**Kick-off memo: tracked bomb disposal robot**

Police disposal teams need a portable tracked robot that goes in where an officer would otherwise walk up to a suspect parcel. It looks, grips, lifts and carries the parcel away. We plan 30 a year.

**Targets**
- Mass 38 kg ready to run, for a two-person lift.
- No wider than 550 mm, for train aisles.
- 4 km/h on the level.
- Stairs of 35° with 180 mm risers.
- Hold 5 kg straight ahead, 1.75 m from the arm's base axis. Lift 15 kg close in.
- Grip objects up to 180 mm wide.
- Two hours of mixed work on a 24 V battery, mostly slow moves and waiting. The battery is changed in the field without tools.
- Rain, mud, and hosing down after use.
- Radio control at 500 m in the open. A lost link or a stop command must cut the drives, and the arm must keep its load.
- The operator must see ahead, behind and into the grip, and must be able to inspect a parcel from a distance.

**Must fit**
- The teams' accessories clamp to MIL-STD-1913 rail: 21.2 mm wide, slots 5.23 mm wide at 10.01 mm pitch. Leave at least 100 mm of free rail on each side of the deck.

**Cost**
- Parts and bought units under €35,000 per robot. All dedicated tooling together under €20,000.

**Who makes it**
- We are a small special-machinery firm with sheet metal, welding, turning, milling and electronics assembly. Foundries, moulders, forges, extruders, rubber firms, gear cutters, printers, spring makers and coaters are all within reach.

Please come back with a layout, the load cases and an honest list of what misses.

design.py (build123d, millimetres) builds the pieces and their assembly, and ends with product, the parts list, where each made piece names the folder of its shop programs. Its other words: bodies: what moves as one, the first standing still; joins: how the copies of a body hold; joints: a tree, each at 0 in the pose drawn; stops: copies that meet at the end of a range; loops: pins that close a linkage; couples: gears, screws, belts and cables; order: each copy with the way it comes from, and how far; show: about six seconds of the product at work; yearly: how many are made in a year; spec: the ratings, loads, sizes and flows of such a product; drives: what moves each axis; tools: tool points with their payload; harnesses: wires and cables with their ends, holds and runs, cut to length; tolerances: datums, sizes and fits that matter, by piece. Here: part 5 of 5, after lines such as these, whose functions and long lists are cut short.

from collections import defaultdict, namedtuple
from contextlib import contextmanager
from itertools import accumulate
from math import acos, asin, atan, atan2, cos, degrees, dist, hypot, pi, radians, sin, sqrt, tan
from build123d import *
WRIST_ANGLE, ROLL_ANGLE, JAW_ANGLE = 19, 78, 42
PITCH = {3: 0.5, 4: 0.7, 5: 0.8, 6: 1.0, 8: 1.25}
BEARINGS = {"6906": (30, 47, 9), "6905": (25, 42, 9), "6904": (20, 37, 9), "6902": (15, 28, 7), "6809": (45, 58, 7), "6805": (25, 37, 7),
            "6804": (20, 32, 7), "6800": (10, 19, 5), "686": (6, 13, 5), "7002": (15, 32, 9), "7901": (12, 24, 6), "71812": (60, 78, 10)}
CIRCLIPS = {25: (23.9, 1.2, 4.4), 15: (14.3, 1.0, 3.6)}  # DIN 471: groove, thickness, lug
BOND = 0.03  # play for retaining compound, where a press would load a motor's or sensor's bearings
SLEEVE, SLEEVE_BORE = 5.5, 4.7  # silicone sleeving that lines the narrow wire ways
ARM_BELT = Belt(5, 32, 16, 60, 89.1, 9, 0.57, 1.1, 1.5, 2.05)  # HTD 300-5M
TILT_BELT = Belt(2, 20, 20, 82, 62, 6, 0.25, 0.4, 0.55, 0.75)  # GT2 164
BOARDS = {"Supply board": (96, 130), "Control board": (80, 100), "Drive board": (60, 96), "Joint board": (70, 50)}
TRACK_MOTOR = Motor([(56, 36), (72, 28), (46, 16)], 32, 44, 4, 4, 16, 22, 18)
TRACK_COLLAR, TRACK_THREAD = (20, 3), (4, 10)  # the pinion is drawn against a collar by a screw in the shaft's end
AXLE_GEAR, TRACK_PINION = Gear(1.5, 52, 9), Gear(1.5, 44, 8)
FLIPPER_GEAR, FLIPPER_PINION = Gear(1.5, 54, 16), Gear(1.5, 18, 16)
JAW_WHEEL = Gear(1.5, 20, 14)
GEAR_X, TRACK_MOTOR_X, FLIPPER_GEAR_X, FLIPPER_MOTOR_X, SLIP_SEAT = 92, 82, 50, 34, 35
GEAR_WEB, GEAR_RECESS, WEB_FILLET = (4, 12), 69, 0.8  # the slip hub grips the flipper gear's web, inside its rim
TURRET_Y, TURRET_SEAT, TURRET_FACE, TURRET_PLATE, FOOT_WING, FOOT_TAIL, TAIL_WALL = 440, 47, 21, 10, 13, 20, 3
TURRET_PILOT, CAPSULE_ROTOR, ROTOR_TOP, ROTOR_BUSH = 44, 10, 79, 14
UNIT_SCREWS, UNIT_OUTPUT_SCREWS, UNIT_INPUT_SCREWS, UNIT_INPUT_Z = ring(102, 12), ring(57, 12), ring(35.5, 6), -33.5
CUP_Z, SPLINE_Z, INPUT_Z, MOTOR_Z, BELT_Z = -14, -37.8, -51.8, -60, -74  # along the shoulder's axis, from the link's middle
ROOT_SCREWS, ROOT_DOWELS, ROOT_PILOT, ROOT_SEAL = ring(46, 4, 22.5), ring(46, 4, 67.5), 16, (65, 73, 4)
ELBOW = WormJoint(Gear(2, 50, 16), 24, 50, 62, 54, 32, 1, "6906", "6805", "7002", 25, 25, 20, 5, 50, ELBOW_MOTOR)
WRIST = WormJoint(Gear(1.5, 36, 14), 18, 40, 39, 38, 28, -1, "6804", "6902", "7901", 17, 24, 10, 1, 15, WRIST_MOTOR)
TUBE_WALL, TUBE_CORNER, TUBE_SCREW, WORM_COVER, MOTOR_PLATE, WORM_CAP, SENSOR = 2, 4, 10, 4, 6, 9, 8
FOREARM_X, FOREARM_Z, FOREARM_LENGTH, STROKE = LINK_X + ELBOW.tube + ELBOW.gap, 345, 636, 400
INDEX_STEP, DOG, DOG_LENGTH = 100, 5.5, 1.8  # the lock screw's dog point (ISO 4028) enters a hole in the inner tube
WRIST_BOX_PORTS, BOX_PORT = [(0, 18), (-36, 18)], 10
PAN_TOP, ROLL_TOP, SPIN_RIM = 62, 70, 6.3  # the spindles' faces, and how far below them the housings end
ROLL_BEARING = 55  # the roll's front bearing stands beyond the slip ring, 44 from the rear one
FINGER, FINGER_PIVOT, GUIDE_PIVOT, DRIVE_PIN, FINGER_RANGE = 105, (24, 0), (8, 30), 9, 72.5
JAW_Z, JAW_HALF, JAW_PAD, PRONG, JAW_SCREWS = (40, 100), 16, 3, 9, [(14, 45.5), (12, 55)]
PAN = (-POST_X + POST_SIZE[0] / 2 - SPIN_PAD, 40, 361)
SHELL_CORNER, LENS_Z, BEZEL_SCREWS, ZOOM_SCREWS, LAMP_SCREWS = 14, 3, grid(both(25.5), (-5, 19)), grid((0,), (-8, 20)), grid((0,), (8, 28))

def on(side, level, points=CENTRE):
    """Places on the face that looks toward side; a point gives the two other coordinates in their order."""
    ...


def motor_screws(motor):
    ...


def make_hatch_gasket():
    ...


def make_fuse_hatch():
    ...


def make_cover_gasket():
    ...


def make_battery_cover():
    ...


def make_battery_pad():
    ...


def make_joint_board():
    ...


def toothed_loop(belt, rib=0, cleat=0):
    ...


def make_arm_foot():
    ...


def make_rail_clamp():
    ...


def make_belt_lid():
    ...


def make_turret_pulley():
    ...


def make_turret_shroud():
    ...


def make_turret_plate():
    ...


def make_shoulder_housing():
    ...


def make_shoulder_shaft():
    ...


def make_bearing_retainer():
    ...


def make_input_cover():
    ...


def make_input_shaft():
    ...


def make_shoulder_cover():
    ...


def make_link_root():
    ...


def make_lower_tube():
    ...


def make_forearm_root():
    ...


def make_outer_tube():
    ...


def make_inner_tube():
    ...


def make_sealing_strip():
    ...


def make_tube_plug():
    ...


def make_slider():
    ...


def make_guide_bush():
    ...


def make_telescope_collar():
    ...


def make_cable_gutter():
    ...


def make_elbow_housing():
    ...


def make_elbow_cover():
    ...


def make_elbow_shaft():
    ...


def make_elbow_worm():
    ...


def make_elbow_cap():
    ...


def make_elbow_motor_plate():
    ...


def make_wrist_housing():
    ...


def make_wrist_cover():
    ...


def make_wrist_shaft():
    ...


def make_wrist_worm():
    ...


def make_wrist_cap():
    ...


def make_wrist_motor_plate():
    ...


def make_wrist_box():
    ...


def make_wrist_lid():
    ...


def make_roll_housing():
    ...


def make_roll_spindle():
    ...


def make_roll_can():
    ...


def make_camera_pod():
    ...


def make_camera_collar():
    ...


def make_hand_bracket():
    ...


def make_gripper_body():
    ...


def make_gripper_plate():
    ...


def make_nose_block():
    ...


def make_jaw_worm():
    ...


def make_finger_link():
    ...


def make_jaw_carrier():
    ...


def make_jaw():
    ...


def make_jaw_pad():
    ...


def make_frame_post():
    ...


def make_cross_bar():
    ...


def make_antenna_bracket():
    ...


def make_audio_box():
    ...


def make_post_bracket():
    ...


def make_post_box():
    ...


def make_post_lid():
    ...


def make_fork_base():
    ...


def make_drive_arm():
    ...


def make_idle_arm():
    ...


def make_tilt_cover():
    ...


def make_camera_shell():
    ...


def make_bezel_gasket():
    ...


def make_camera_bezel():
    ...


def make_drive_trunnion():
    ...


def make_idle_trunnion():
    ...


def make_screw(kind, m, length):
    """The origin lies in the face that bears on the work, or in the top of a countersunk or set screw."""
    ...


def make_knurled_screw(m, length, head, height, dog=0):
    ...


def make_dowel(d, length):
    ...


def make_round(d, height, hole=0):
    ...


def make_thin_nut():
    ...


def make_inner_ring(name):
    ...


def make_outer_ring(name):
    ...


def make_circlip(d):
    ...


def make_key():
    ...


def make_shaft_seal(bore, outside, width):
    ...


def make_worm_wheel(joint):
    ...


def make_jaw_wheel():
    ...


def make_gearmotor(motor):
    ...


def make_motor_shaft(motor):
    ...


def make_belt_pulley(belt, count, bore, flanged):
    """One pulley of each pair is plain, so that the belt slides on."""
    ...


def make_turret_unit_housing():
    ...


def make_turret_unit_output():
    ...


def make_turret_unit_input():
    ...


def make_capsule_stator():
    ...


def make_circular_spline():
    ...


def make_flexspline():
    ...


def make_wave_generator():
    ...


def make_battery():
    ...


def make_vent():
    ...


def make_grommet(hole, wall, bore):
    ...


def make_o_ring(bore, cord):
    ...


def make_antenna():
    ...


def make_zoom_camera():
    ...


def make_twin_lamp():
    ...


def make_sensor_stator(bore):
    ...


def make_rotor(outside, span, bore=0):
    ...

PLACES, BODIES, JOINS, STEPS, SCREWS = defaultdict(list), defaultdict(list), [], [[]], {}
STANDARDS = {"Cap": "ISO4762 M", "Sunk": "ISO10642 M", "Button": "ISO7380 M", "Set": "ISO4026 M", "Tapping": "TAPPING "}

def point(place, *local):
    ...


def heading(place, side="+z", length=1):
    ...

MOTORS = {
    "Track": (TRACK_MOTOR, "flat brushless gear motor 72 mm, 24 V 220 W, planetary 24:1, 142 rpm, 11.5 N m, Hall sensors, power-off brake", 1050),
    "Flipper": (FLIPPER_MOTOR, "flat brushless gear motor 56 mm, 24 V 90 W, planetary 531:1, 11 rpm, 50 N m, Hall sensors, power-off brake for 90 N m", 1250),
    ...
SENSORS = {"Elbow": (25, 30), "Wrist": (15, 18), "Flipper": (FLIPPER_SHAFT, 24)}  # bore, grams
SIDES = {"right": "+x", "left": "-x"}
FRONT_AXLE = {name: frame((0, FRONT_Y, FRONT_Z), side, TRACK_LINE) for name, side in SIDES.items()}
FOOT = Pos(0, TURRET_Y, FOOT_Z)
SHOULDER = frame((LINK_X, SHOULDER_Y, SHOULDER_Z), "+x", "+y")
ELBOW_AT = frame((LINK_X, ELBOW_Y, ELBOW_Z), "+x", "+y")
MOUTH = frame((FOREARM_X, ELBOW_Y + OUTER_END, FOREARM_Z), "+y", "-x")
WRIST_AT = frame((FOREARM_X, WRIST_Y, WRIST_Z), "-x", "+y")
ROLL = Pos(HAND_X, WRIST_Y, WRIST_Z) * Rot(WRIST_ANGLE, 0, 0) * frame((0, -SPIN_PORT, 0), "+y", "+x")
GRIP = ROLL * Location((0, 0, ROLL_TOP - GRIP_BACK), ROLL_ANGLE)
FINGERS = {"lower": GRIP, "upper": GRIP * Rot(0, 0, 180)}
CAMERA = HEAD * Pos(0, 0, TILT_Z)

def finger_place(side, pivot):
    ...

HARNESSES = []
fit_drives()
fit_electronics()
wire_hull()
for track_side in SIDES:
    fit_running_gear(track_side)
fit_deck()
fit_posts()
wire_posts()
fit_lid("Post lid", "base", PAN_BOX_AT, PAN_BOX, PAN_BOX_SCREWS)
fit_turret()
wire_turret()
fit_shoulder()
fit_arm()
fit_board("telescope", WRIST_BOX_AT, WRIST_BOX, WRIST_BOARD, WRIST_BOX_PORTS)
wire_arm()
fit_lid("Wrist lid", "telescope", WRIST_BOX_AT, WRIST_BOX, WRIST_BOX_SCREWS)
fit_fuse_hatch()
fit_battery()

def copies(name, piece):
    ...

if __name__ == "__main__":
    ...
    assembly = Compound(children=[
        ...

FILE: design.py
        *copies("Fork base", make_fork_base()),  # Fork base
        *copies("Cap screw M4x12", make_screw("Cap", 4, 12)),  # Cap screw M4x12
        *copies("Drive arm", make_drive_arm()),  # Drive arm
        *copies("Bearing 686 outer", make_outer_ring("686")),  # Bearing 686 outer
        *copies("Bearing 686 inner", make_inner_ring("686")),  # Bearing 686 inner
        *copies("Tilt gearmotor", make_gearmotor(MOTORS["Tilt"][0])),  # Tilt gearmotor
        *copies("Tilt motor shaft", make_motor_shaft(MOTORS["Tilt"][0])),  # Tilt motor shaft
        *copies("Button screw M3x10", make_screw("Button", 3, 10)),  # Button screw M3x10
        *copies("Sunk screw M3x16", make_screw("Sunk", 3, 16)),  # Sunk screw M3x16
        *copies("Camera shell", make_camera_shell()),  # Camera shell
        *copies("Drive trunnion", make_drive_trunnion()),  # Drive trunnion
        *copies("Idle trunnion", make_idle_trunnion()),  # Idle trunnion
        *copies("Shell grommet", make_grommet(7, 6.5, 5.4)),  # Shell grommet
        *copies("Zoom camera", make_zoom_camera()),  # Zoom camera
        *copies("Sunk screw M3x8", make_screw("Sunk", 3, 8)),  # Sunk screw M3x8
        *copies("Twin lamp", make_twin_lamp()),  # Twin lamp
        *copies("Cap screw M3x16", make_screw("Cap", 3, 16)),  # Cap screw M3x16
        *copies("Camera bezel", make_camera_bezel()),  # Camera bezel
        *copies("Bezel gasket", make_bezel_gasket()),  # Bezel gasket
        *copies("Camera window", make_round(38, 2)),  # Camera window
        *copies("Cap screw M3x10", make_screw("Cap", 3, 10)),  # Cap screw M3x10
        *copies("Idle arm", make_idle_arm()),  # Idle arm
        *copies("Tilt motor pulley", make_belt_pulley(TILT_BELT, TILT_BELT.first, 6 + BOND, False)),  # Tilt motor pulley
        *copies("Tilt pulley", make_belt_pulley(TILT_BELT, TILT_BELT.second, 6 + BOND, True)),  # Tilt pulley
        *copies("Tilt belt", toothed_loop(TILT_BELT)),  # Tilt belt
        *copies("Tilt cover", make_tilt_cover()),  # Tilt cover
        *copies("Sunk screw M3x20", make_screw("Sunk", 3, 20)),  # Sunk screw M3x20
        *copies("Post bracket", make_post_bracket()),  # Post bracket
        *copies("Sunk screw M5x12", make_screw("Sunk", 5, 12)),  # Sunk screw M5x12
        *copies("Frame post", make_frame_post()),  # Frame post
        *copies("Post box", make_post_box()),  # Post box
        *copies("Grommet", make_grommet(BOX_PORT, 2.5, 6.4)),  # Grommet
        *copies("Joint board", make_joint_board()),  # Joint board
        *copies("Tapping screw 2.2x6.5", make_screw("Tapping", 2.2, 6.5)),  # Tapping screw 2.2x6.5
        *copies("Audio box", make_audio_box()),  # Audio box
        *copies("Loudspeaker", make_round(28, 5)),  # Loudspeaker
        *copies("Microphone", make_round(6, 3)),  # Microphone
        *copies("Antenna bracket", make_antenna_bracket()),  # Antenna bracket
        *copies("Tapping screw 2.9x13", make_screw("Tapping", 2.9, 13)),  # Tapping screw 2.9x13
        *copies("Antenna", make_antenna()),  # Antenna
        *copies("Antenna nut", make_thin_nut()),  # Antenna nut
        *copies("Cap screw M4x20", make_screw("Cap", 4, 20)),  # Cap screw M4x20
        *copies("Cross bar", make_cross_bar()),  # Cross bar
        *copies("Sunk screw M6x25", make_screw("Sunk", 6, 25)),  # Sunk screw M6x25
        *copies("Post lid", make_post_lid()),  # Post lid
        *copies("Tapping screw 2.9x9.5", make_screw("Tapping", 2.9, 9.5)),  # Tapping screw 2.9x9.5

        *copies("Arm foot", make_arm_foot()),  # Arm foot
        *copies("Turret gearmotor", make_gearmotor(MOTORS["Turret"][0])),  # Turret gearmotor
        *copies("Turret motor shaft", make_motor_shaft(MOTORS["Turret"][0])),  # Turret motor shaft
        *copies("Turret reducer housing", make_turret_unit_housing()),  # Turret reducer housing
        *copies("Turret reducer output", make_turret_unit_output()),  # Turret reducer output
        *copies("Turret reducer input", make_turret_unit_input()),  # Turret reducer input
        *copies("Turret shroud", make_turret_shroud()),  # Turret shroud
        *copies("Cap screw M4x25", make_screw("Cap", 4, 25)),  # Cap screw M4x25
        *copies("Turret pulley", make_turret_pulley()),  # Turret pulley
        *copies("Motor pulley", make_belt_pulley(ARM_BELT, ARM_BELT.second, 8, True)),  # Motor pulley
        *copies("Arm belt", toothed_loop(ARM_BELT)),  # Arm belt
        *copies("Belt lid", make_belt_lid()),  # Belt lid
        *copies("Turret slip ring stator", make_capsule_stator()),  # Turret slip ring stator
        *copies("Turret slip ring rotor", make_rotor(CAPSULE_ROTOR - BOND, (56.1, ROTOR_TOP))),  # Turret slip ring rotor
        *copies("Rail clamp", make_rail_clamp()),  # Rail clamp
        *copies("Cap screw M5x20", make_screw("Cap", 5, 20)),  # Cap screw M5x20
        *copies("Shoulder housing", make_shoulder_housing()),  # Shoulder housing
        *copies("Shoulder shaft", make_shoulder_shaft()),  # Shoulder shaft
        *copies("Bearing 71812 outer", make_outer_ring("71812")),  # Bearing 71812 outer
        *copies("Bearing 71812 inner", make_inner_ring("71812")),  # Bearing 71812 inner
        *copies("Bearing retainer", make_bearing_retainer()),  # Bearing retainer
        *copies("Shoulder seal", make_shaft_seal(*ROOT_SEAL)),  # Shoulder seal
        *copies("Flexspline", make_flexspline()),  # Flexspline
        *copies("Cap screw M8x20", make_screw("Cap", 8, 20)),  # Cap screw M8x20
        *copies("Circular spline", make_circular_spline()),  # Circular spline
        *copies("Input shaft", make_input_shaft()),  # Input shaft
        *copies("Key", make_key()),  # Key
        *copies("Wave generator", make_wave_generator()),  # Wave generator
        *copies("Turret plate", make_turret_plate()),  # Turret plate
        *copies("Sunk screw M6x20", make_screw("Sunk", 6, 20)),  # Sunk screw M6x20
        *copies("Rotor bush", make_round(ROTOR_BUSH, 8, CAPSULE_ROTOR)),  # Rotor bush
        *copies("Input cover", make_input_cover()),  # Input cover
        *copies("Shoulder gearmotor", make_gearmotor(MOTORS["Shoulder"][0])),  # Shoulder gearmotor
        *copies("Shoulder motor shaft", make_motor_shaft(MOTORS["Shoulder"][0])),  # Shoulder motor shaft
        *copies("Cap screw M5x30", make_screw("Cap", 5, 30)),  # Cap screw M5x30
        *copies("Shoulder pulley", make_belt_pulley(ARM_BELT, ARM_BELT.first, 15 + BOND, False)),  # Shoulder pulley
        *copies("Shoulder cover", make_shoulder_cover()),  # Shoulder cover
        *copies("Cap screw M3x20", make_screw("Cap", 3, 20)),  # Cap screw M3x20
        *copies("Link root", make_link_root()),  # Link root
        *copies("Dowel 6x24", make_dowel(6, 24)),  # Dowel 6x24
        *copies("Elbow housing", make_elbow_housing()),  # Elbow housing
        *copies("Elbow shaft", make_elbow_shaft()),  # Elbow shaft
        *copies("Elbow wheel", make_worm_wheel(ELBOW)),  # Elbow wheel
        *copies("Elbow cover", make_elbow_cover()),  # Elbow cover
        *copies("Elbow sensor stator", make_sensor_stator(25)),  # Elbow sensor stator
        *copies("Elbow sensor rotor", make_rotor(35, (1, SENSOR), 25 + BOND)),  # Elbow sensor rotor
        *copies("Elbow worm", make_elbow_worm()),  # Elbow worm
        *copies("Bearing 7002 outer", make_outer_ring("7002")),  # Bearing 7002 outer
        *copies("Bearing 7002 inner", make_inner_ring("7002")),  # Bearing 7002 inner
        *copies("Elbow cap", make_elbow_cap()),  # Elbow cap
        *copies("Elbow motor plate", make_elbow_motor_plate()),  # Elbow motor plate
        *copies("Elbow gearmotor", make_gearmotor(MOTORS["Elbow"][0])),  # Elbow gearmotor
        *copies("Elbow motor shaft", make_motor_shaft(MOTORS["Elbow"][0])),  # Elbow motor shaft
        *copies("Lower tube", make_lower_tube()),  # Lower tube
        *copies("Link grommet", make_grommet(11, TUBE_WALL, 7.6)),  # Link grommet
        *copies("Sensor grommet", make_grommet(7, TUBE_WALL, 3.4)),  # Sensor grommet
        *copies("Inner tube", make_inner_tube()),  # Inner tube
        *copies("Sealing strip", make_sealing_strip()),  # Sealing strip
        *copies("Tube plug", make_tube_plug()),  # Tube plug
        *copies("Slider", make_slider()),  # Slider
        *copies("Dowel 6x45", make_dowel(6, 45)),  # Dowel 6x45
        *copies("Outer tube", make_outer_tube()),  # Outer tube
        *copies("Guide bush", make_guide_bush()),  # Guide bush
        *copies("Telescope collar", make_telescope_collar()),  # Telescope collar
        *copies("Clamp screw", make_knurled_screw(8, 16, 30, 14, DOG_LENGTH)),  # Clamp screw
        *copies("Forearm root", make_forearm_root()),  # Forearm root
        *copies("Cable gutter", make_cable_gutter()),  # Cable gutter
        *copies("Wrist housing", make_wrist_housing()),  # Wrist housing
        *copies("Bearing 6804 outer", make_outer_ring("6804")),  # Bearing 6804 outer
        *copies("Bearing 6804 inner", make_inner_ring("6804")),  # Bearing 6804 inner
        *copies("Wrist shaft", make_wrist_shaft()),  # Wrist shaft
        *copies("Wrist wheel", make_worm_wheel(WRIST)),  # Wrist wheel
        *copies("Wrist cover", make_wrist_cover()),  # Wrist cover
        *copies("Circlip 15", make_circlip(15)),  # Circlip 15
        *copies("Wrist sensor stator", make_sensor_stator(15)),  # Wrist sensor stator
        *copies("Wrist sensor rotor", make_rotor(25, (1, SENSOR), 15 + BOND)),  # Wrist sensor rotor
        *copies("Wrist worm", make_wrist_worm()),  # Wrist worm
        *copies("Bearing 7901 outer", make_outer_ring("7901")),  # Bearing 7901 outer
        *copies("Bearing 7901 inner", make_inner_ring("7901")),  # Bearing 7901 inner
        *copies("Wrist cap", make_wrist_cap()),  # Wrist cap
        *copies("Wrist motor plate", make_wrist_motor_plate()),  # Wrist motor plate
        *copies("Wrist gearmotor", make_gearmotor(MOTORS["Wrist"][0])),  # Wrist gearmotor
        *copies("Wrist motor shaft", make_motor_shaft(MOTORS["Wrist"][0])),  # Wrist motor shaft
        *copies("Wrist box", make_wrist_box()),  # Wrist box
        *copies("Vent", make_vent()),  # Vent
        *copies("Roll housing", make_roll_housing()),  # Roll housing
        *copies("Bearing 6809 outer", make_outer_ring("6809")),  # Bearing 6809 outer
        *copies("Bearing 6809 inner", make_inner_ring("6809")),  # Bearing 6809 inner
        *copies("Roll spindle", make_roll_spindle()),  # Roll spindle
        *copies("Roll sleeve", make_round(SLEEVE, ROLL_TOP - ROLL_BEARING, SLEEVE_BORE)),  # Roll sleeve
        *copies("Roll gearmotor", make_gearmotor(MOTORS["Roll"][0])),  # Roll gearmotor
        *copies("Roll motor shaft", make_motor_shaft(MOTORS["Roll"][0])),  # Roll motor shaft
        *copies("Roll can", make_roll_can()),  # Roll can
        *copies("Camera pod", make_camera_pod()),  # Camera pod
        *copies("Camera collar", make_camera_collar()),  # Camera collar
        *copies("Hand bracket", make_hand_bracket()),  # Hand bracket
        *copies("Gripper body", make_gripper_body()),  # Gripper body
        *copies("Jaw gearmotor", make_gearmotor(MOTORS["Jaw"][0])),  # Jaw gearmotor
        *copies("Jaw motor shaft", make_motor_shaft(MOTORS["Jaw"][0])),  # Jaw motor shaft
        *copies("Jaw worm", make_jaw_worm()),  # Jaw worm
        *copies("Thrust cage", make_rotor(19, (1.05, 4), 6.1)),  # Thrust cage
        *copies("Thrust race", make_round(19, 1, 6)),  # Thrust race
        *copies("Gripper plate", make_gripper_plate()),  # Gripper plate
        *copies("Nose block", make_nose_block()),  # Nose block
        *copies("Button screw M4x10", make_screw("Button", 4, 10)),  # Button screw M4x10
        *copies("Finger link", make_finger_link()),  # Finger link
        *copies("Jaw wheel", make_jaw_wheel()),  # Jaw wheel
        *copies("Dowel 4x35", make_dowel(4, 35)),  # Dowel 4x35
        *copies("Jaw carrier", make_jaw_carrier()),  # Jaw carrier
        *copies("Jaw", make_jaw()),  # Jaw
        *copies("Sunk screw M4x20", make_screw("Sunk", 4, 20)),  # Sunk screw M4x20
        *copies("Jaw pad", make_jaw_pad()),  # Jaw pad
        *copies("Dowel 6x35", make_dowel(6, 35)),  # Dowel 6x35
        *copies("Wrist lid", make_wrist_lid()),  # Wrist lid
        *copies("Fuse hatch", make_fuse_hatch()),  # Fuse hatch
        *copies("Hatch gasket", make_hatch_gasket()),  # Hatch gasket
        *copies("Battery", make_battery()),  # Battery
        *copies("Battery cover", make_battery_cover()),  # Battery cover
        *copies("Cover gasket", make_cover_gasket()),  # Cover gasket
        *copies("Battery pad", make_battery_pad()),  # Battery pad
        *copies("Screw ring", make_o_ring(4, 1.5)),  # Screw ring
        *copies("Thumb screw", make_knurled_screw(4, 8, 12, 9)),  # Thumb screw
    ])

# ======== Product
ALLOY, STRONG, SHEET, PROFILE = "aluminium 6061-T6", "aluminium 7075-T6", "aluminium 5052-H32", "aluminium 6063-T6"
STEEL, STAINLESS, ACETAL = "alloy steel 42CrMo4", "stainless steel 303", "acetal (POM)"
BLACK, GREY, LIGHT = "#22262a anodised", "#3b4247 paint", "#c9d0d0 plastic"
MADE = [
    (ALLOY, GREY, "Hull, Deck, Rear panel, Fuse hatch"),
    (ALLOY, BLACK, "Tow bracket, Rail, Rail clamp, Bearing carrier, Drive hub, Tension slide, Jack block, Arm foot, Turret shroud, Shoulder housing, "
     "Bearing retainer, Input cover, Forearm root, Lower tube, Outer tube, Inner tube, Telescope collar, Elbow housing, Elbow cover, Wrist housing, "
     "Wrist cover, Wrist cap, Spindle housing, Roll housing, Motor can, Roll can, Gripper body, Gripper plate, Jaw carrier, Jaw, Frame post, Cross bar, "
     "Post bracket, Fork base, Drive arm, Idle arm, Camera shell, Camera bezel, Camera collar"),
    (ALLOY, "aluminium", "Carrier spacer, Motor bracket, Gear case, Sensor bracket, Turret pulley, Elbow motor plate, Wrist motor plate, "
     "Spindle spacer, Spindle plate, Pinion cap, Drive sleeve"),
    (ALLOY, "anodised aluminium", "Flipper cap, Stub cap, Tip spacer, Tip sleeve"),
    (ALLOY, "#565e62 anodised", "Elbow cap"),
    (STRONG, BLACK, "Tip slide, Turret plate, Shoulder shaft, Hand bracket, Spindle, Roll spindle, Finger link, Drive trunnion, Idle trunnion, Antenna bracket"),
    (STRONG, "#22262a hard anodised", "Flipper plate, Link root"),
    (SHEET, "aluminium", "Board tray, Sealing strip"),
    (SHEET, BLACK, "Belt lid, Post lid, Hub cap"),
    (SHEET, "anodised aluminium", "Wrist lid"),
    (PROFILE, BLACK, "Cable gutter"),
    (STEEL, "blackened steel", "Drive axle, Flipper shaft, Journal sleeve, Axle gear, Track pinion, Input shaft, Elbow shaft, Wrist shaft, Jaw worm"),
    (STEEL, "polished steel", "Elbow worm, Wrist worm"),
    ("case-hardening steel 16MnCr5", "blackened steel", "Flipper pinion, Flipper gear"),
    (STAINLESS, "stainless steel", "Rear stub, Tip axle"),
    ("phosphor bronze", "bronze", "Nose block"),
    (ACETAL, "#2a2d30 plastic", "Front pulley, Rear pulley, Flipper pulley, Tip pulley, Track skid, Slider, Guide bush"),
    ("PA12", "#3b4247 plastic", "Battery cover"),
    ("PA12", "black plastic", "Shoulder cover, Post box, Audio box, Tilt cover, Camera pod"),
    ("PA12", LIGHT, "Wrist box"),
    ("rubber NR", "black rubber", "Main track, Flipper track, Jaw pad"),
    ("rubber EPDM", "black rubber", "Bezel gasket"),
    ("foam", "black foam", "Deck gasket, Panel gasket, Cover gasket, Hatch gasket, Battery pad, Tube plug"),
    ("FR4", "green", ", ".join(BOARDS)),
]


def bought(name, material, finish, grams, *threads, **more):
    return {"bought": name, "material": material, "finish": finish, "grams": grams, "threads": [t for row in threads for t in row], **more}


def threads(places, d, depth, male=False, pitch=None):
    return [{"male": male, "d": d, "pitch": pitch or PITCH[d], "from": point(place), "to": point(place, 0, 0, -depth)} for place in places]


TURRET_UNIT = "strain wave reducer, lightweight hollow unit 25, 100 to 1, 67 N m, bore 29"
CUP_SET = "strain wave reducer, high-torque cup component set 32, 160 to 1, 281 N m mean torque"
CAPSULE = "capsule slip ring 22 mm, 2 x 15 A, 2 x 10 A and 5 x 2 A with screened leads"
SLIP_RING = "through-bore slip ring 30 x 55 x 18, 12 x 2 A"
THRUST_BEARING = "needle thrust bearing AXK 0619 with two washers AS 0619, 6 x 19 x 4"
SLIP_HUB = "friction slip hub 68 mm, splined bore of module 1 with 23 teeth, set to 200 N m"
PIECES = {name: {"folder": name.lower().replace(" ", "_"), "material": material, "finish": finish} for material, finish, names in MADE for name in names.split(", ")}
PIECES |= {name: {"bought": f"{STANDARDS[kind]}{m}x{length}"} for name, (kind, m, length) in SCREWS.items()}
PIECES |= {name: {"bought": name.replace("Dowel", "ISO2338")} for name in PLACES if name.startswith("Dowel")}
for size, (d, D, B) in BEARINGS.items():
    kind = "angular contact ball bearing" if size[0] == "7" else "sealed ball bearing"
    for race, share in (("inner", 0.0014), ("outer", 0.0026)):
        PIECES[f"Bearing {size} {race}"] = (bought(f"{kind} {size}, {d} x {D} x {B}", "bearing steel", "bright steel", round(share * (D * D - d * d) * B))
                                            if size[0] == "7" or size in ("6906", "6905", "6904", "6809") else {"bought": f"BEARING {size}"})
for axis_name, (size, title, grams) in MOTORS.items():
    PIECES[f"{axis_name} gearmotor"] = bought(title, "steel", "black paint", grams, threads(on("+z", 0, motor_screws(size)), size.thread, 9))
    PIECES[f"{axis_name} motor shaft"] = bought(title, "steel", "bright steel", round(0.006 * size.shaft**2 * (size.reach + 10)),
                                                threads(on("+z", size.reach), *TRACK_THREAD) * (size is TRACK_MOTOR))
for axis_name, (d, grams) in SENSORS.items():
    PIECES[f"{axis_name} sensor stator"] = bought(f"sealed absolute magnetic ring encoder, bore {d}, 5 V", "aluminium", BLACK, grams)
    PIECES[f"{axis_name} sensor rotor"] = bought(f"sealed absolute magnetic ring encoder, bore {d}, 5 V", "steel", "bright steel", grams // 2)
for axis_name, size, hub, grams in (("Elbow", ELBOW.wheel, "hexagon 25", 600), ("Wrist", WRIST.wheel, "hexagon 17", 280), ("Jaw", JAW_WHEEL, "bore 6", 87)):
    PIECES[f"{axis_name} wheel"] = bought(f"throated worm wheel CuSn12Ni, module {size.module:g}, {size.teeth} teeth, one start right, {hub}", "bronze", "bronze", grams)
for d, (groove, thick, _) in CIRCLIPS.items():
    PIECES[f"Circlip {d}"] = bought(f"shaft circlip DIN 471 {d} x {thick:g}, groove {groove} x {thick + 0.1:g}", "spring steel", "blackened spring steel", d / 15)
PIECES |= {
    "Standoff": {"bought": "STANDOFF M3x8"},
    "Cable gland": {"bought": "GLAND M12", "finish": "black plastic"},
    "Antenna nut": {"bought": "ISO4035 M12"},
    "Tie mount": bought("bonded cable tie mount 12 x 12", "PA6", "black plastic", 0.5),
    "Grommet": bought("rubber grommet for a 10 mm hole, bore 6.4", "rubber EPDM", "black rubber", 0.4),
    "Link grommet": bought("rubber grommet for an 11 mm hole, bore 7.6", "rubber EPDM", "black rubber", 0.5),
    "Sensor grommet": bought("rubber grommet for a 7 mm hole, bore 3.4", "rubber EPDM", "black rubber", 0.3),
    "Port sleeve": bought("rubber tube 16 x 13, cut to 5", "rubber NBR", "black rubber", 0.4),
    "Rotor bush": bought("rubber tube 14 x 10, cut to 8", "rubber NBR", "black rubber", 0.7),
    "Main cord band": bought("endless woven aramid band, rubberised, 1627 x 73 x 0.8", "aramid fabric", "black rubber", 115, flexible=True),
    "Flipper cord band": bought("endless woven aramid band, rubberised, 1056 x 19 x 0.8", "aramid fabric", "black rubber", 19, flexible=True),
    "Shell grommet": bought("rubber grommet for a 7 mm hole, bore 5.4", "rubber EPDM", "black rubber", 0.3),
    "Long sleeve": bought("silicone insulating sleeving 5.5 x 4.7, cut to 30", "silicone", "black rubber", 0.4),
    "Short sleeve": bought("silicone insulating sleeving 5.5 x 4.7, cut to 6", "silicone", "black rubber", 0.1),
    "Roll sleeve": bought("silicone insulating sleeving 5.5 x 4.7, cut to 15", "silicone", "black rubber", 0.2),
    "Vent": bought("push-in membrane vent for a 12 mm hole, cap 24", "PA6", "black plastic", 3),
    "E-clip 24": bought("E-clip DIN 6799 24, groove 24 x 2.1", "spring steel", "blackened spring steel", 10),
    "Washer 5x15": bought("large washer ISO 7093 M5, 15 x 1", "stainless steel", "stainless steel", 1.2),
    "Carrier ring": {"bought": "ORING 56x1.5"},
    "Flange ring": {"bought": "ORING 62x1.5"},
    "Axle ring": {"bought": "ORING 20x1.2"},
    "Screw ring": {"bought": "ORING 4x1.5"},
    "Thrust race": bought(THRUST_BEARING, "bearing steel", "bright steel", 2),
    "Thrust cage": bought(THRUST_BEARING, "bearing steel", "bright steel", 3),
    "Key": bought("parallel key DIN 6885 A 5 x 5 x 10", "steel C45", "bright steel", 1.8),
    "Thumb screw": bought("knurled thumb screw M4 x 8, head 12", "stainless steel", "stainless steel", 5, threads(on("+z", 0), 4, 8, True)),
    "Clamp screw": bought("knurled screw M8 x 16 with dog point, head 30", "steel", "black plastic", 22, threads(on("+z", 0), 8, 16, True)),
    "Shaft seal": bought("radial shaft seal 35 x 45 x 7, NBR", "rubber NBR", "black rubber", 8),
    "Shoulder seal": bought("radial shaft seal 65 x 73 x 4, NBR", "rubber NBR", "black rubber", 6),
    "Flanged bush": bought("flanged composite bush 20 x 22 x 12, steel-backed bronze and PTFE, PV 1.8 MPa m/s", "steel", "grey steel", 8),
    "Slip hub": bought(SLIP_HUB, "steel", "blackened steel", 220, threads(on("+z", GEAR_WEB[0]), SLIP_SEAT, 7, True, 1.5)),
    "Slip hub nut": bought(SLIP_HUB + ", nut with disc spring and lining", "steel", "blackened steel", 80, threads(on("+z", 0), SLIP_SEAT, 7, False, 1.5)),
    "Turret reducer housing": bought(TURRET_UNIT, "alloy steel", "grey steel", 980),
    "Turret reducer output": bought(TURRET_UNIT, "bearing steel", "bright steel", 420, threads(on("+z", TURRET_FACE, UNIT_OUTPUT_SCREWS), 4, 6)),
    "Turret reducer input": bought(TURRET_UNIT, "alloy steel", "bright steel", 200, threads(on("-z", UNIT_INPUT_Z, UNIT_INPUT_SCREWS), 3, 4.5)),
    "Circular spline": bought(CUP_SET, "cast iron", "grey steel", 445),
    "Flexspline": bought(CUP_SET, "alloy steel", "bright steel", 178),
    "Wave generator": bought(CUP_SET, "bearing steel", "bright steel", 267),
    "Turret slip ring stator": bought(CAPSULE, "PBT", "black plastic", 55),
    "Turret slip ring rotor": bought(CAPSULE, "PBT", "black plastic", 8),
    "Slip ring stator": bought(SLIP_RING, "PBT", "black plastic", 35),
    "Slip ring rotor": bought(SLIP_RING, "PBT", "black plastic", 20),
    "Motor pulley": bought("timing pulley HTD 5M, 16 teeth, 9 wide, flanged, bore 8 with keyway", "aluminium", "aluminium", 14),
    "Shoulder pulley": bought("timing pulley HTD 5M, 32 teeth, 9 wide, bore 15 with keyway", "aluminium", "aluminium", 55),
    "Tilt pulley": bought("timing pulley GT2, 20 teeth, 6 wide, flanged, D bore 6", "aluminium", "aluminium", 3),
    "Tilt motor pulley": bought("timing pulley GT2, 20 teeth, 6 wide, D bore 6", "aluminium", "aluminium", 2),
    "Arm belt": bought("timing belt round-tooth 5 mm, 9 wide, endless, 300 long, 60 teeth", "rubber", "black rubber", 10, flexible=True),
    "Tilt belt": bought("timing belt round-tooth 2 mm, 6 wide, endless, 164 long, 82 teeth", "rubber", "black rubber", 1.3, flexible=True),
    "Battery": bought("lithium-ion battery pack 7S4P, 25.2 V 14 Ah, with 40 A protection board, thermistor, finger grips and XT90 socket", "PC-ABS", "black plastic", 1700),
    "Radio": bought("radio module 12 V 8 W: command transceiver, video transmitter and diplexer", "aluminium", "aluminium", 130),
    "Antenna": bought("glass-fibre omnidirectional antenna with a sprung foot, 50 ohm, M12 stud with SMA socket", "glass fibre", "black plastic", 140,
                      threads(on("+z", 0), 12, 18, True, 1.75)),
    "Main switch": bought("sealed rocker switch 24 V 30 A, screw flange", "PA6", "#d5dada plastic", 25),
    "Switch boot": bought("sealing boot for rocker switch", "rubber EPDM", "black rubber", 2),
    "Rear lamp": bought("sealed flat LED lamp 12 V 3 W, 71 x 43", "PC", "#aebcc2 plastic", 18),
    "Rear window": bought("coated glass window 93 x 19 x 2", "glass", "#5d86a0 plastic", 9),
    "Camera window": bought("coated glass window 38 x 2", "glass", "clear", 6),
    "Drive camera": bought("sealed colour camera 20 mm with LED ring and heater, 12 V 2 W", "aluminium", BLACK, 22),
    "Zoom camera": bought("colour block camera, 22x optical zoom, 12 V 3 W", "ABS", "black plastic", 130, threads(on("-z", LENS_Z - 21, ZOOM_SCREWS), 3, 6)),
    "Twin lamp": bought("twin LED lamp, white and infrared, 12 V 4 W", "aluminium", BLACK, 95),
    "Loudspeaker": bought("waterproof loudspeaker 28 mm, 8 ohm 1 W", "ABS", "black plastic", 7),
    "Microphone": bought("waterproof electret microphone 6 mm", "aluminium", "aluminium", 0.3),
}
for socket_name, poles in (("Deck socket", "A-coded, 8 x 2 A"), ("Power socket", "L-coded, 4 x 16 A")):
    PIECES[socket_name] = bought(f"sealed M12 panel socket, {poles}, M16 x 1.5, with leads", "brass", "nickel", 22, threads(on("+z", 0), 16, 9, True, 1.5))


def hinge(name, base, moves, place, side="+z", span=None, **more):
    return {"name": name, "type": "hinge", "on": base, "moves": moves, "at": point(place), "axis": heading(place, side), **({"range": span} if span else {}), **more}


def couple(follows, drive, follower, driver, **how):
    return {"follows": follows, "drive": drive, "between": [follower, driver], **how}


def drive(joint, motor, rated, peak, speed, copy=1, brake=True):
    return {"joint": joint, "by": [f"{motor} gearmotor-{copy}", f"{motor} motor shaft-{copy}"], "rated": rated, "peak": peak, "speed": speed, "brake": brake}


UNLOCKED = 720  # two turns lift the dog point clear; the screw can be turned further, and right out
# The arm's ranges are the controller's, which also keeps the arm off the hull and the posts. From the absolute joint encoders and the tilt sensor it
# works out the centre of mass for the worst case (telescope in or out, jaws empty or with the rated 5 kg), and stops any axis that would bring this
# within 40 of the edge of the tracks and lowered flippers. For a heavy lift, chosen at the console, it reckons with 15 kg instead
JOINTS = [
    hinge("flippers", "base", "flippers", FRONT_AXLE["left"]),
    hinge("flipper motor", "base", "flipper pinion", PLACES["Flipper pinion"][0], "-z"),
    hinge("turret", "base", "turret", FOOT * Pos(0, 0, TURRET_SEAT), span=[-180, 180]),
    hinge("turret input", "base", "turret input", FOOT * Pos(0, 0, TURRET_SEAT)),
    hinge("turret motor", "base", "turret pinion", PLACES["Motor pulley"][0]),
    hinge("shoulder", "turret", "lower link", SHOULDER, "-z", [0, 195]),
    hinge("shoulder input", "turret", "shoulder input", SHOULDER * Pos(0, 0, MOTOR_Z), "-z"),
    hinge("shoulder motor", "turret", "shoulder pinion", PLACES["Motor pulley"][1], "-z"),
    hinge("elbow", "lower link", "forearm", ELBOW_AT, span=[0, 200]),
    hinge("elbow motor", "lower link", "elbow worm", PLACES["Elbow worm"][0]),
    hinge("clamp", "forearm", "clamp", PLACES["Clamp screw"][0], span=[0, UNLOCKED], type="screw", pitch=PITCH[8]),
    hinge("telescope", "forearm", "telescope", MOUTH, span=[0, STROKE], type="slide", after={"clamp": UNLOCKED}, holds_by=["Clamp screw-1", "Inner tube-1"]),
    hinge("wrist", "telescope", "hand", WRIST_AT, "-z", [-90 - WRIST_ANGLE, 90 - WRIST_ANGLE]),
    hinge("wrist motor", "telescope", "wrist worm", PLACES["Wrist worm"][0]),
    hinge("wrist roll", "hand", "gripper", ROLL),
    hinge("jaw motor", "gripper", "jaw worm", GRIP),
    hinge("jaws", "gripper", "lower finger", finger_place("lower", FINGER_PIVOT), span=[-JAW_ANGLE, FINGER_RANGE - JAW_ANGLE]),
    hinge("upper finger", "gripper", "upper finger", finger_place("upper", FINGER_PIVOT)),
    hinge("pan", "base", "fork", Pos(*PAN), span=[-175, 175]),
    hinge("tilt", "fork", "camera", CAMERA, "+x", [-75, 75]),
    hinge("tilt motor", "fork", "tilt pinion", PLACES["Tilt motor pulley"][0]),
]
COUPLES = [
    couple("flipper motor", "flippers", "Flipper pinion-1", "Flipper gear-1", ratio=-FLIPPER_GEAR.teeth / FLIPPER_PINION.teeth),
    couple("turret input", "turret", "Turret reducer input-1", "Turret reducer output-1", ratio=-100, unit=True),
    couple("turret motor", "turret input", "Motor pulley-1", "Turret pulley-1", belt="Arm belt-1"),
    couple("shoulder input", "shoulder", "Wave generator-1", "Flexspline-1", ratio=-160, unit=True),
    couple("shoulder motor", "shoulder input", "Motor pulley-2", "Shoulder pulley-1", belt="Arm belt-2"),
    couple("elbow motor", "elbow", "Elbow worm-1", "Elbow wheel-1", ratio=ELBOW.wheel.teeth),
    couple("wrist motor", "wrist", "Wrist worm-1", "Wrist wheel-1", ratio=WRIST.wheel.teeth),
    couple("jaw motor", "jaws", "Jaw worm-1", "Jaw wheel-1", ratio=-JAW_WHEEL.teeth),
    couple("upper finger", "jaw motor", "Jaw wheel-2", "Jaw worm-1", ratio=-1 / JAW_WHEEL.teeth),
    couple("tilt motor", "tilt", "Tilt motor pulley-1", "Tilt pulley-1", belt="Tilt belt-1"),
]
LOOPS = []
for n, hand in enumerate(SIDES, 1):
    JOINTS += [hinge(f"{hand} {name}", base, f"{hand} {body}", Pos(PLACES[piece][n - 1].position), "-x")
               for name, base, body, piece in (("track", "base", "axle", "Drive axle"), ("motor", "base", "pinion", "Track pinion"),
                                               ("idler", "base", "idler", "Rear pulley"), ("tip", "flippers", "tip", "Tip pulley"))]
    COUPLES += [couple(f"{hand} motor", f"{hand} track", f"Track pinion-{n}", f"Axle gear-{n}", ratio=-AXLE_GEAR.teeth / TRACK_PINION.teeth),
                couple(f"{hand} idler", f"{hand} track", f"Rear pulley-{n}", f"Front pulley-{n}", belt=f"Main track-{n}"),
                couple(f"{hand} tip", f"{hand} track", f"Tip pulley-{n}", f"Flipper pulley-{n}", belt=f"Flipper track-{n}")]
for hand in FINGERS:
    knuckle = finger_place(hand, GUIDE_PIVOT) * Pos(FINGER, 0)
    JOINTS += [hinge(f"{hand} guide", "gripper", f"{hand} guide", finger_place(hand, GUIDE_PIVOT)),
               hinge(f"{hand} jaw", f"{hand} finger", f"{hand} jaw", finger_place(hand, FINGER_PIVOT) * Pos(FINGER, 0))]
    LOOPS.append({"between": [f"{hand} guide", f"{hand} jaw"], "at": point(knuckle), "axis": heading(knuckle)})

product = {
    "name": "Tracked bomb disposal robot",
    "yearly": 30,
    "pieces": PIECES,
    "bodies": dict(BODIES),
    # Glue is retaining compound on shafts and in bores, and sealing adhesive elsewhere.
    # The flipper gear turns with the flippers only as far as its slip hub holds
    "joins": JOINS,
    # Shaft and root are screwed together on their pilot, drilled and reamed for the four dowels in one clamping, and kept as a numbered pair
    "tolerances": {"together": [["Shoulder shaft", "Link root"]]},
    "joints": JOINTS,
    "loops": LOOPS,
    "couples": COUPLES,
    "stops": [{"joint": "telescope", "at": 0, "between": ["Slider-1", "Forearm root-1"]},
              {"joint": "telescope", "at": STROKE, "between": ["Slider-2", "Guide bush-1"]}],
    # Rated: gearmotor x ratio x efficiency (spur gears 0.96, belt with strain wave 0.63, worm 0.3).
    "drives": [drive("right track", "Track", 13, 30, 720), drive("left track", "Track", 13, 30, 720, 2), drive("flippers", "Flipper", 144, 185, 22),
               drive("turret", "Turret", 45, 90, 24), drive("shoulder", "Shoulder", 240, 350, 12), drive("elbow", "Elbow", 126, 180, 12),
               drive("wrist", "Wrist", 61, 70, 11.5), drive("wrist roll", "Roll", 10, 14, 72, brake=False), drive("jaws", "Jaw", 41, 55, 9),
               drive("pan", "Pan", 1.5, 3, 60, brake=False), drive("tilt", "Tilt", 0.8, 1.2, 60, brake=False)],
    # 15 kg close in; 5 kg at full reach ahead, 1950 mm from the turret's axis, on the flippers.
    "tools": [{"on": "Gripper body-1", "at": point(GRIP, 0, 0, FINGER + sum(JAW_Z) / 2), "payload_kg": 5}],
    "harnesses": HARNESSES,
    "order": STEPS[0],
    "show": [{"move": {"clamp": UNLOCKED}, "seconds": 0.3},
             {"move": {"telescope": INDEX_STEP}, "seconds": 0.4},
             {"move": {"clamp": 0, "pan": 35}, "seconds": 0.3},
             {"move": {"right track": 240, "left track": 240, "flippers": 120, "shoulder": 35, "elbow": 60, "wrist roll": -ROLL_ANGLE}, "seconds": 1.2},
             {"move": {"flippers": 195.5, "pan": -10, "tilt": -20, "shoulder": 80, "elbow": 58, "jaws": 25}, "seconds": 1},
             {"move": {"shoulder": 98, "elbow": 55, "wrist": -30}, "seconds": 0.8},
             {"move": {"jaws": -20}, "seconds": 0.5},
             {"move": {"shoulder": 75, "elbow": 110, "wrist": -60, "tilt": 15}, "seconds": 1},
             {"move": {"right track": 90, "left track": 90, "turret": 50, "pan": 35, "wrist roll": 14}, "seconds": 1.2}],
    "spec": {"grams": 38000, "size": [None, 475, None], "volts": 24, "run_hours": 2},
}
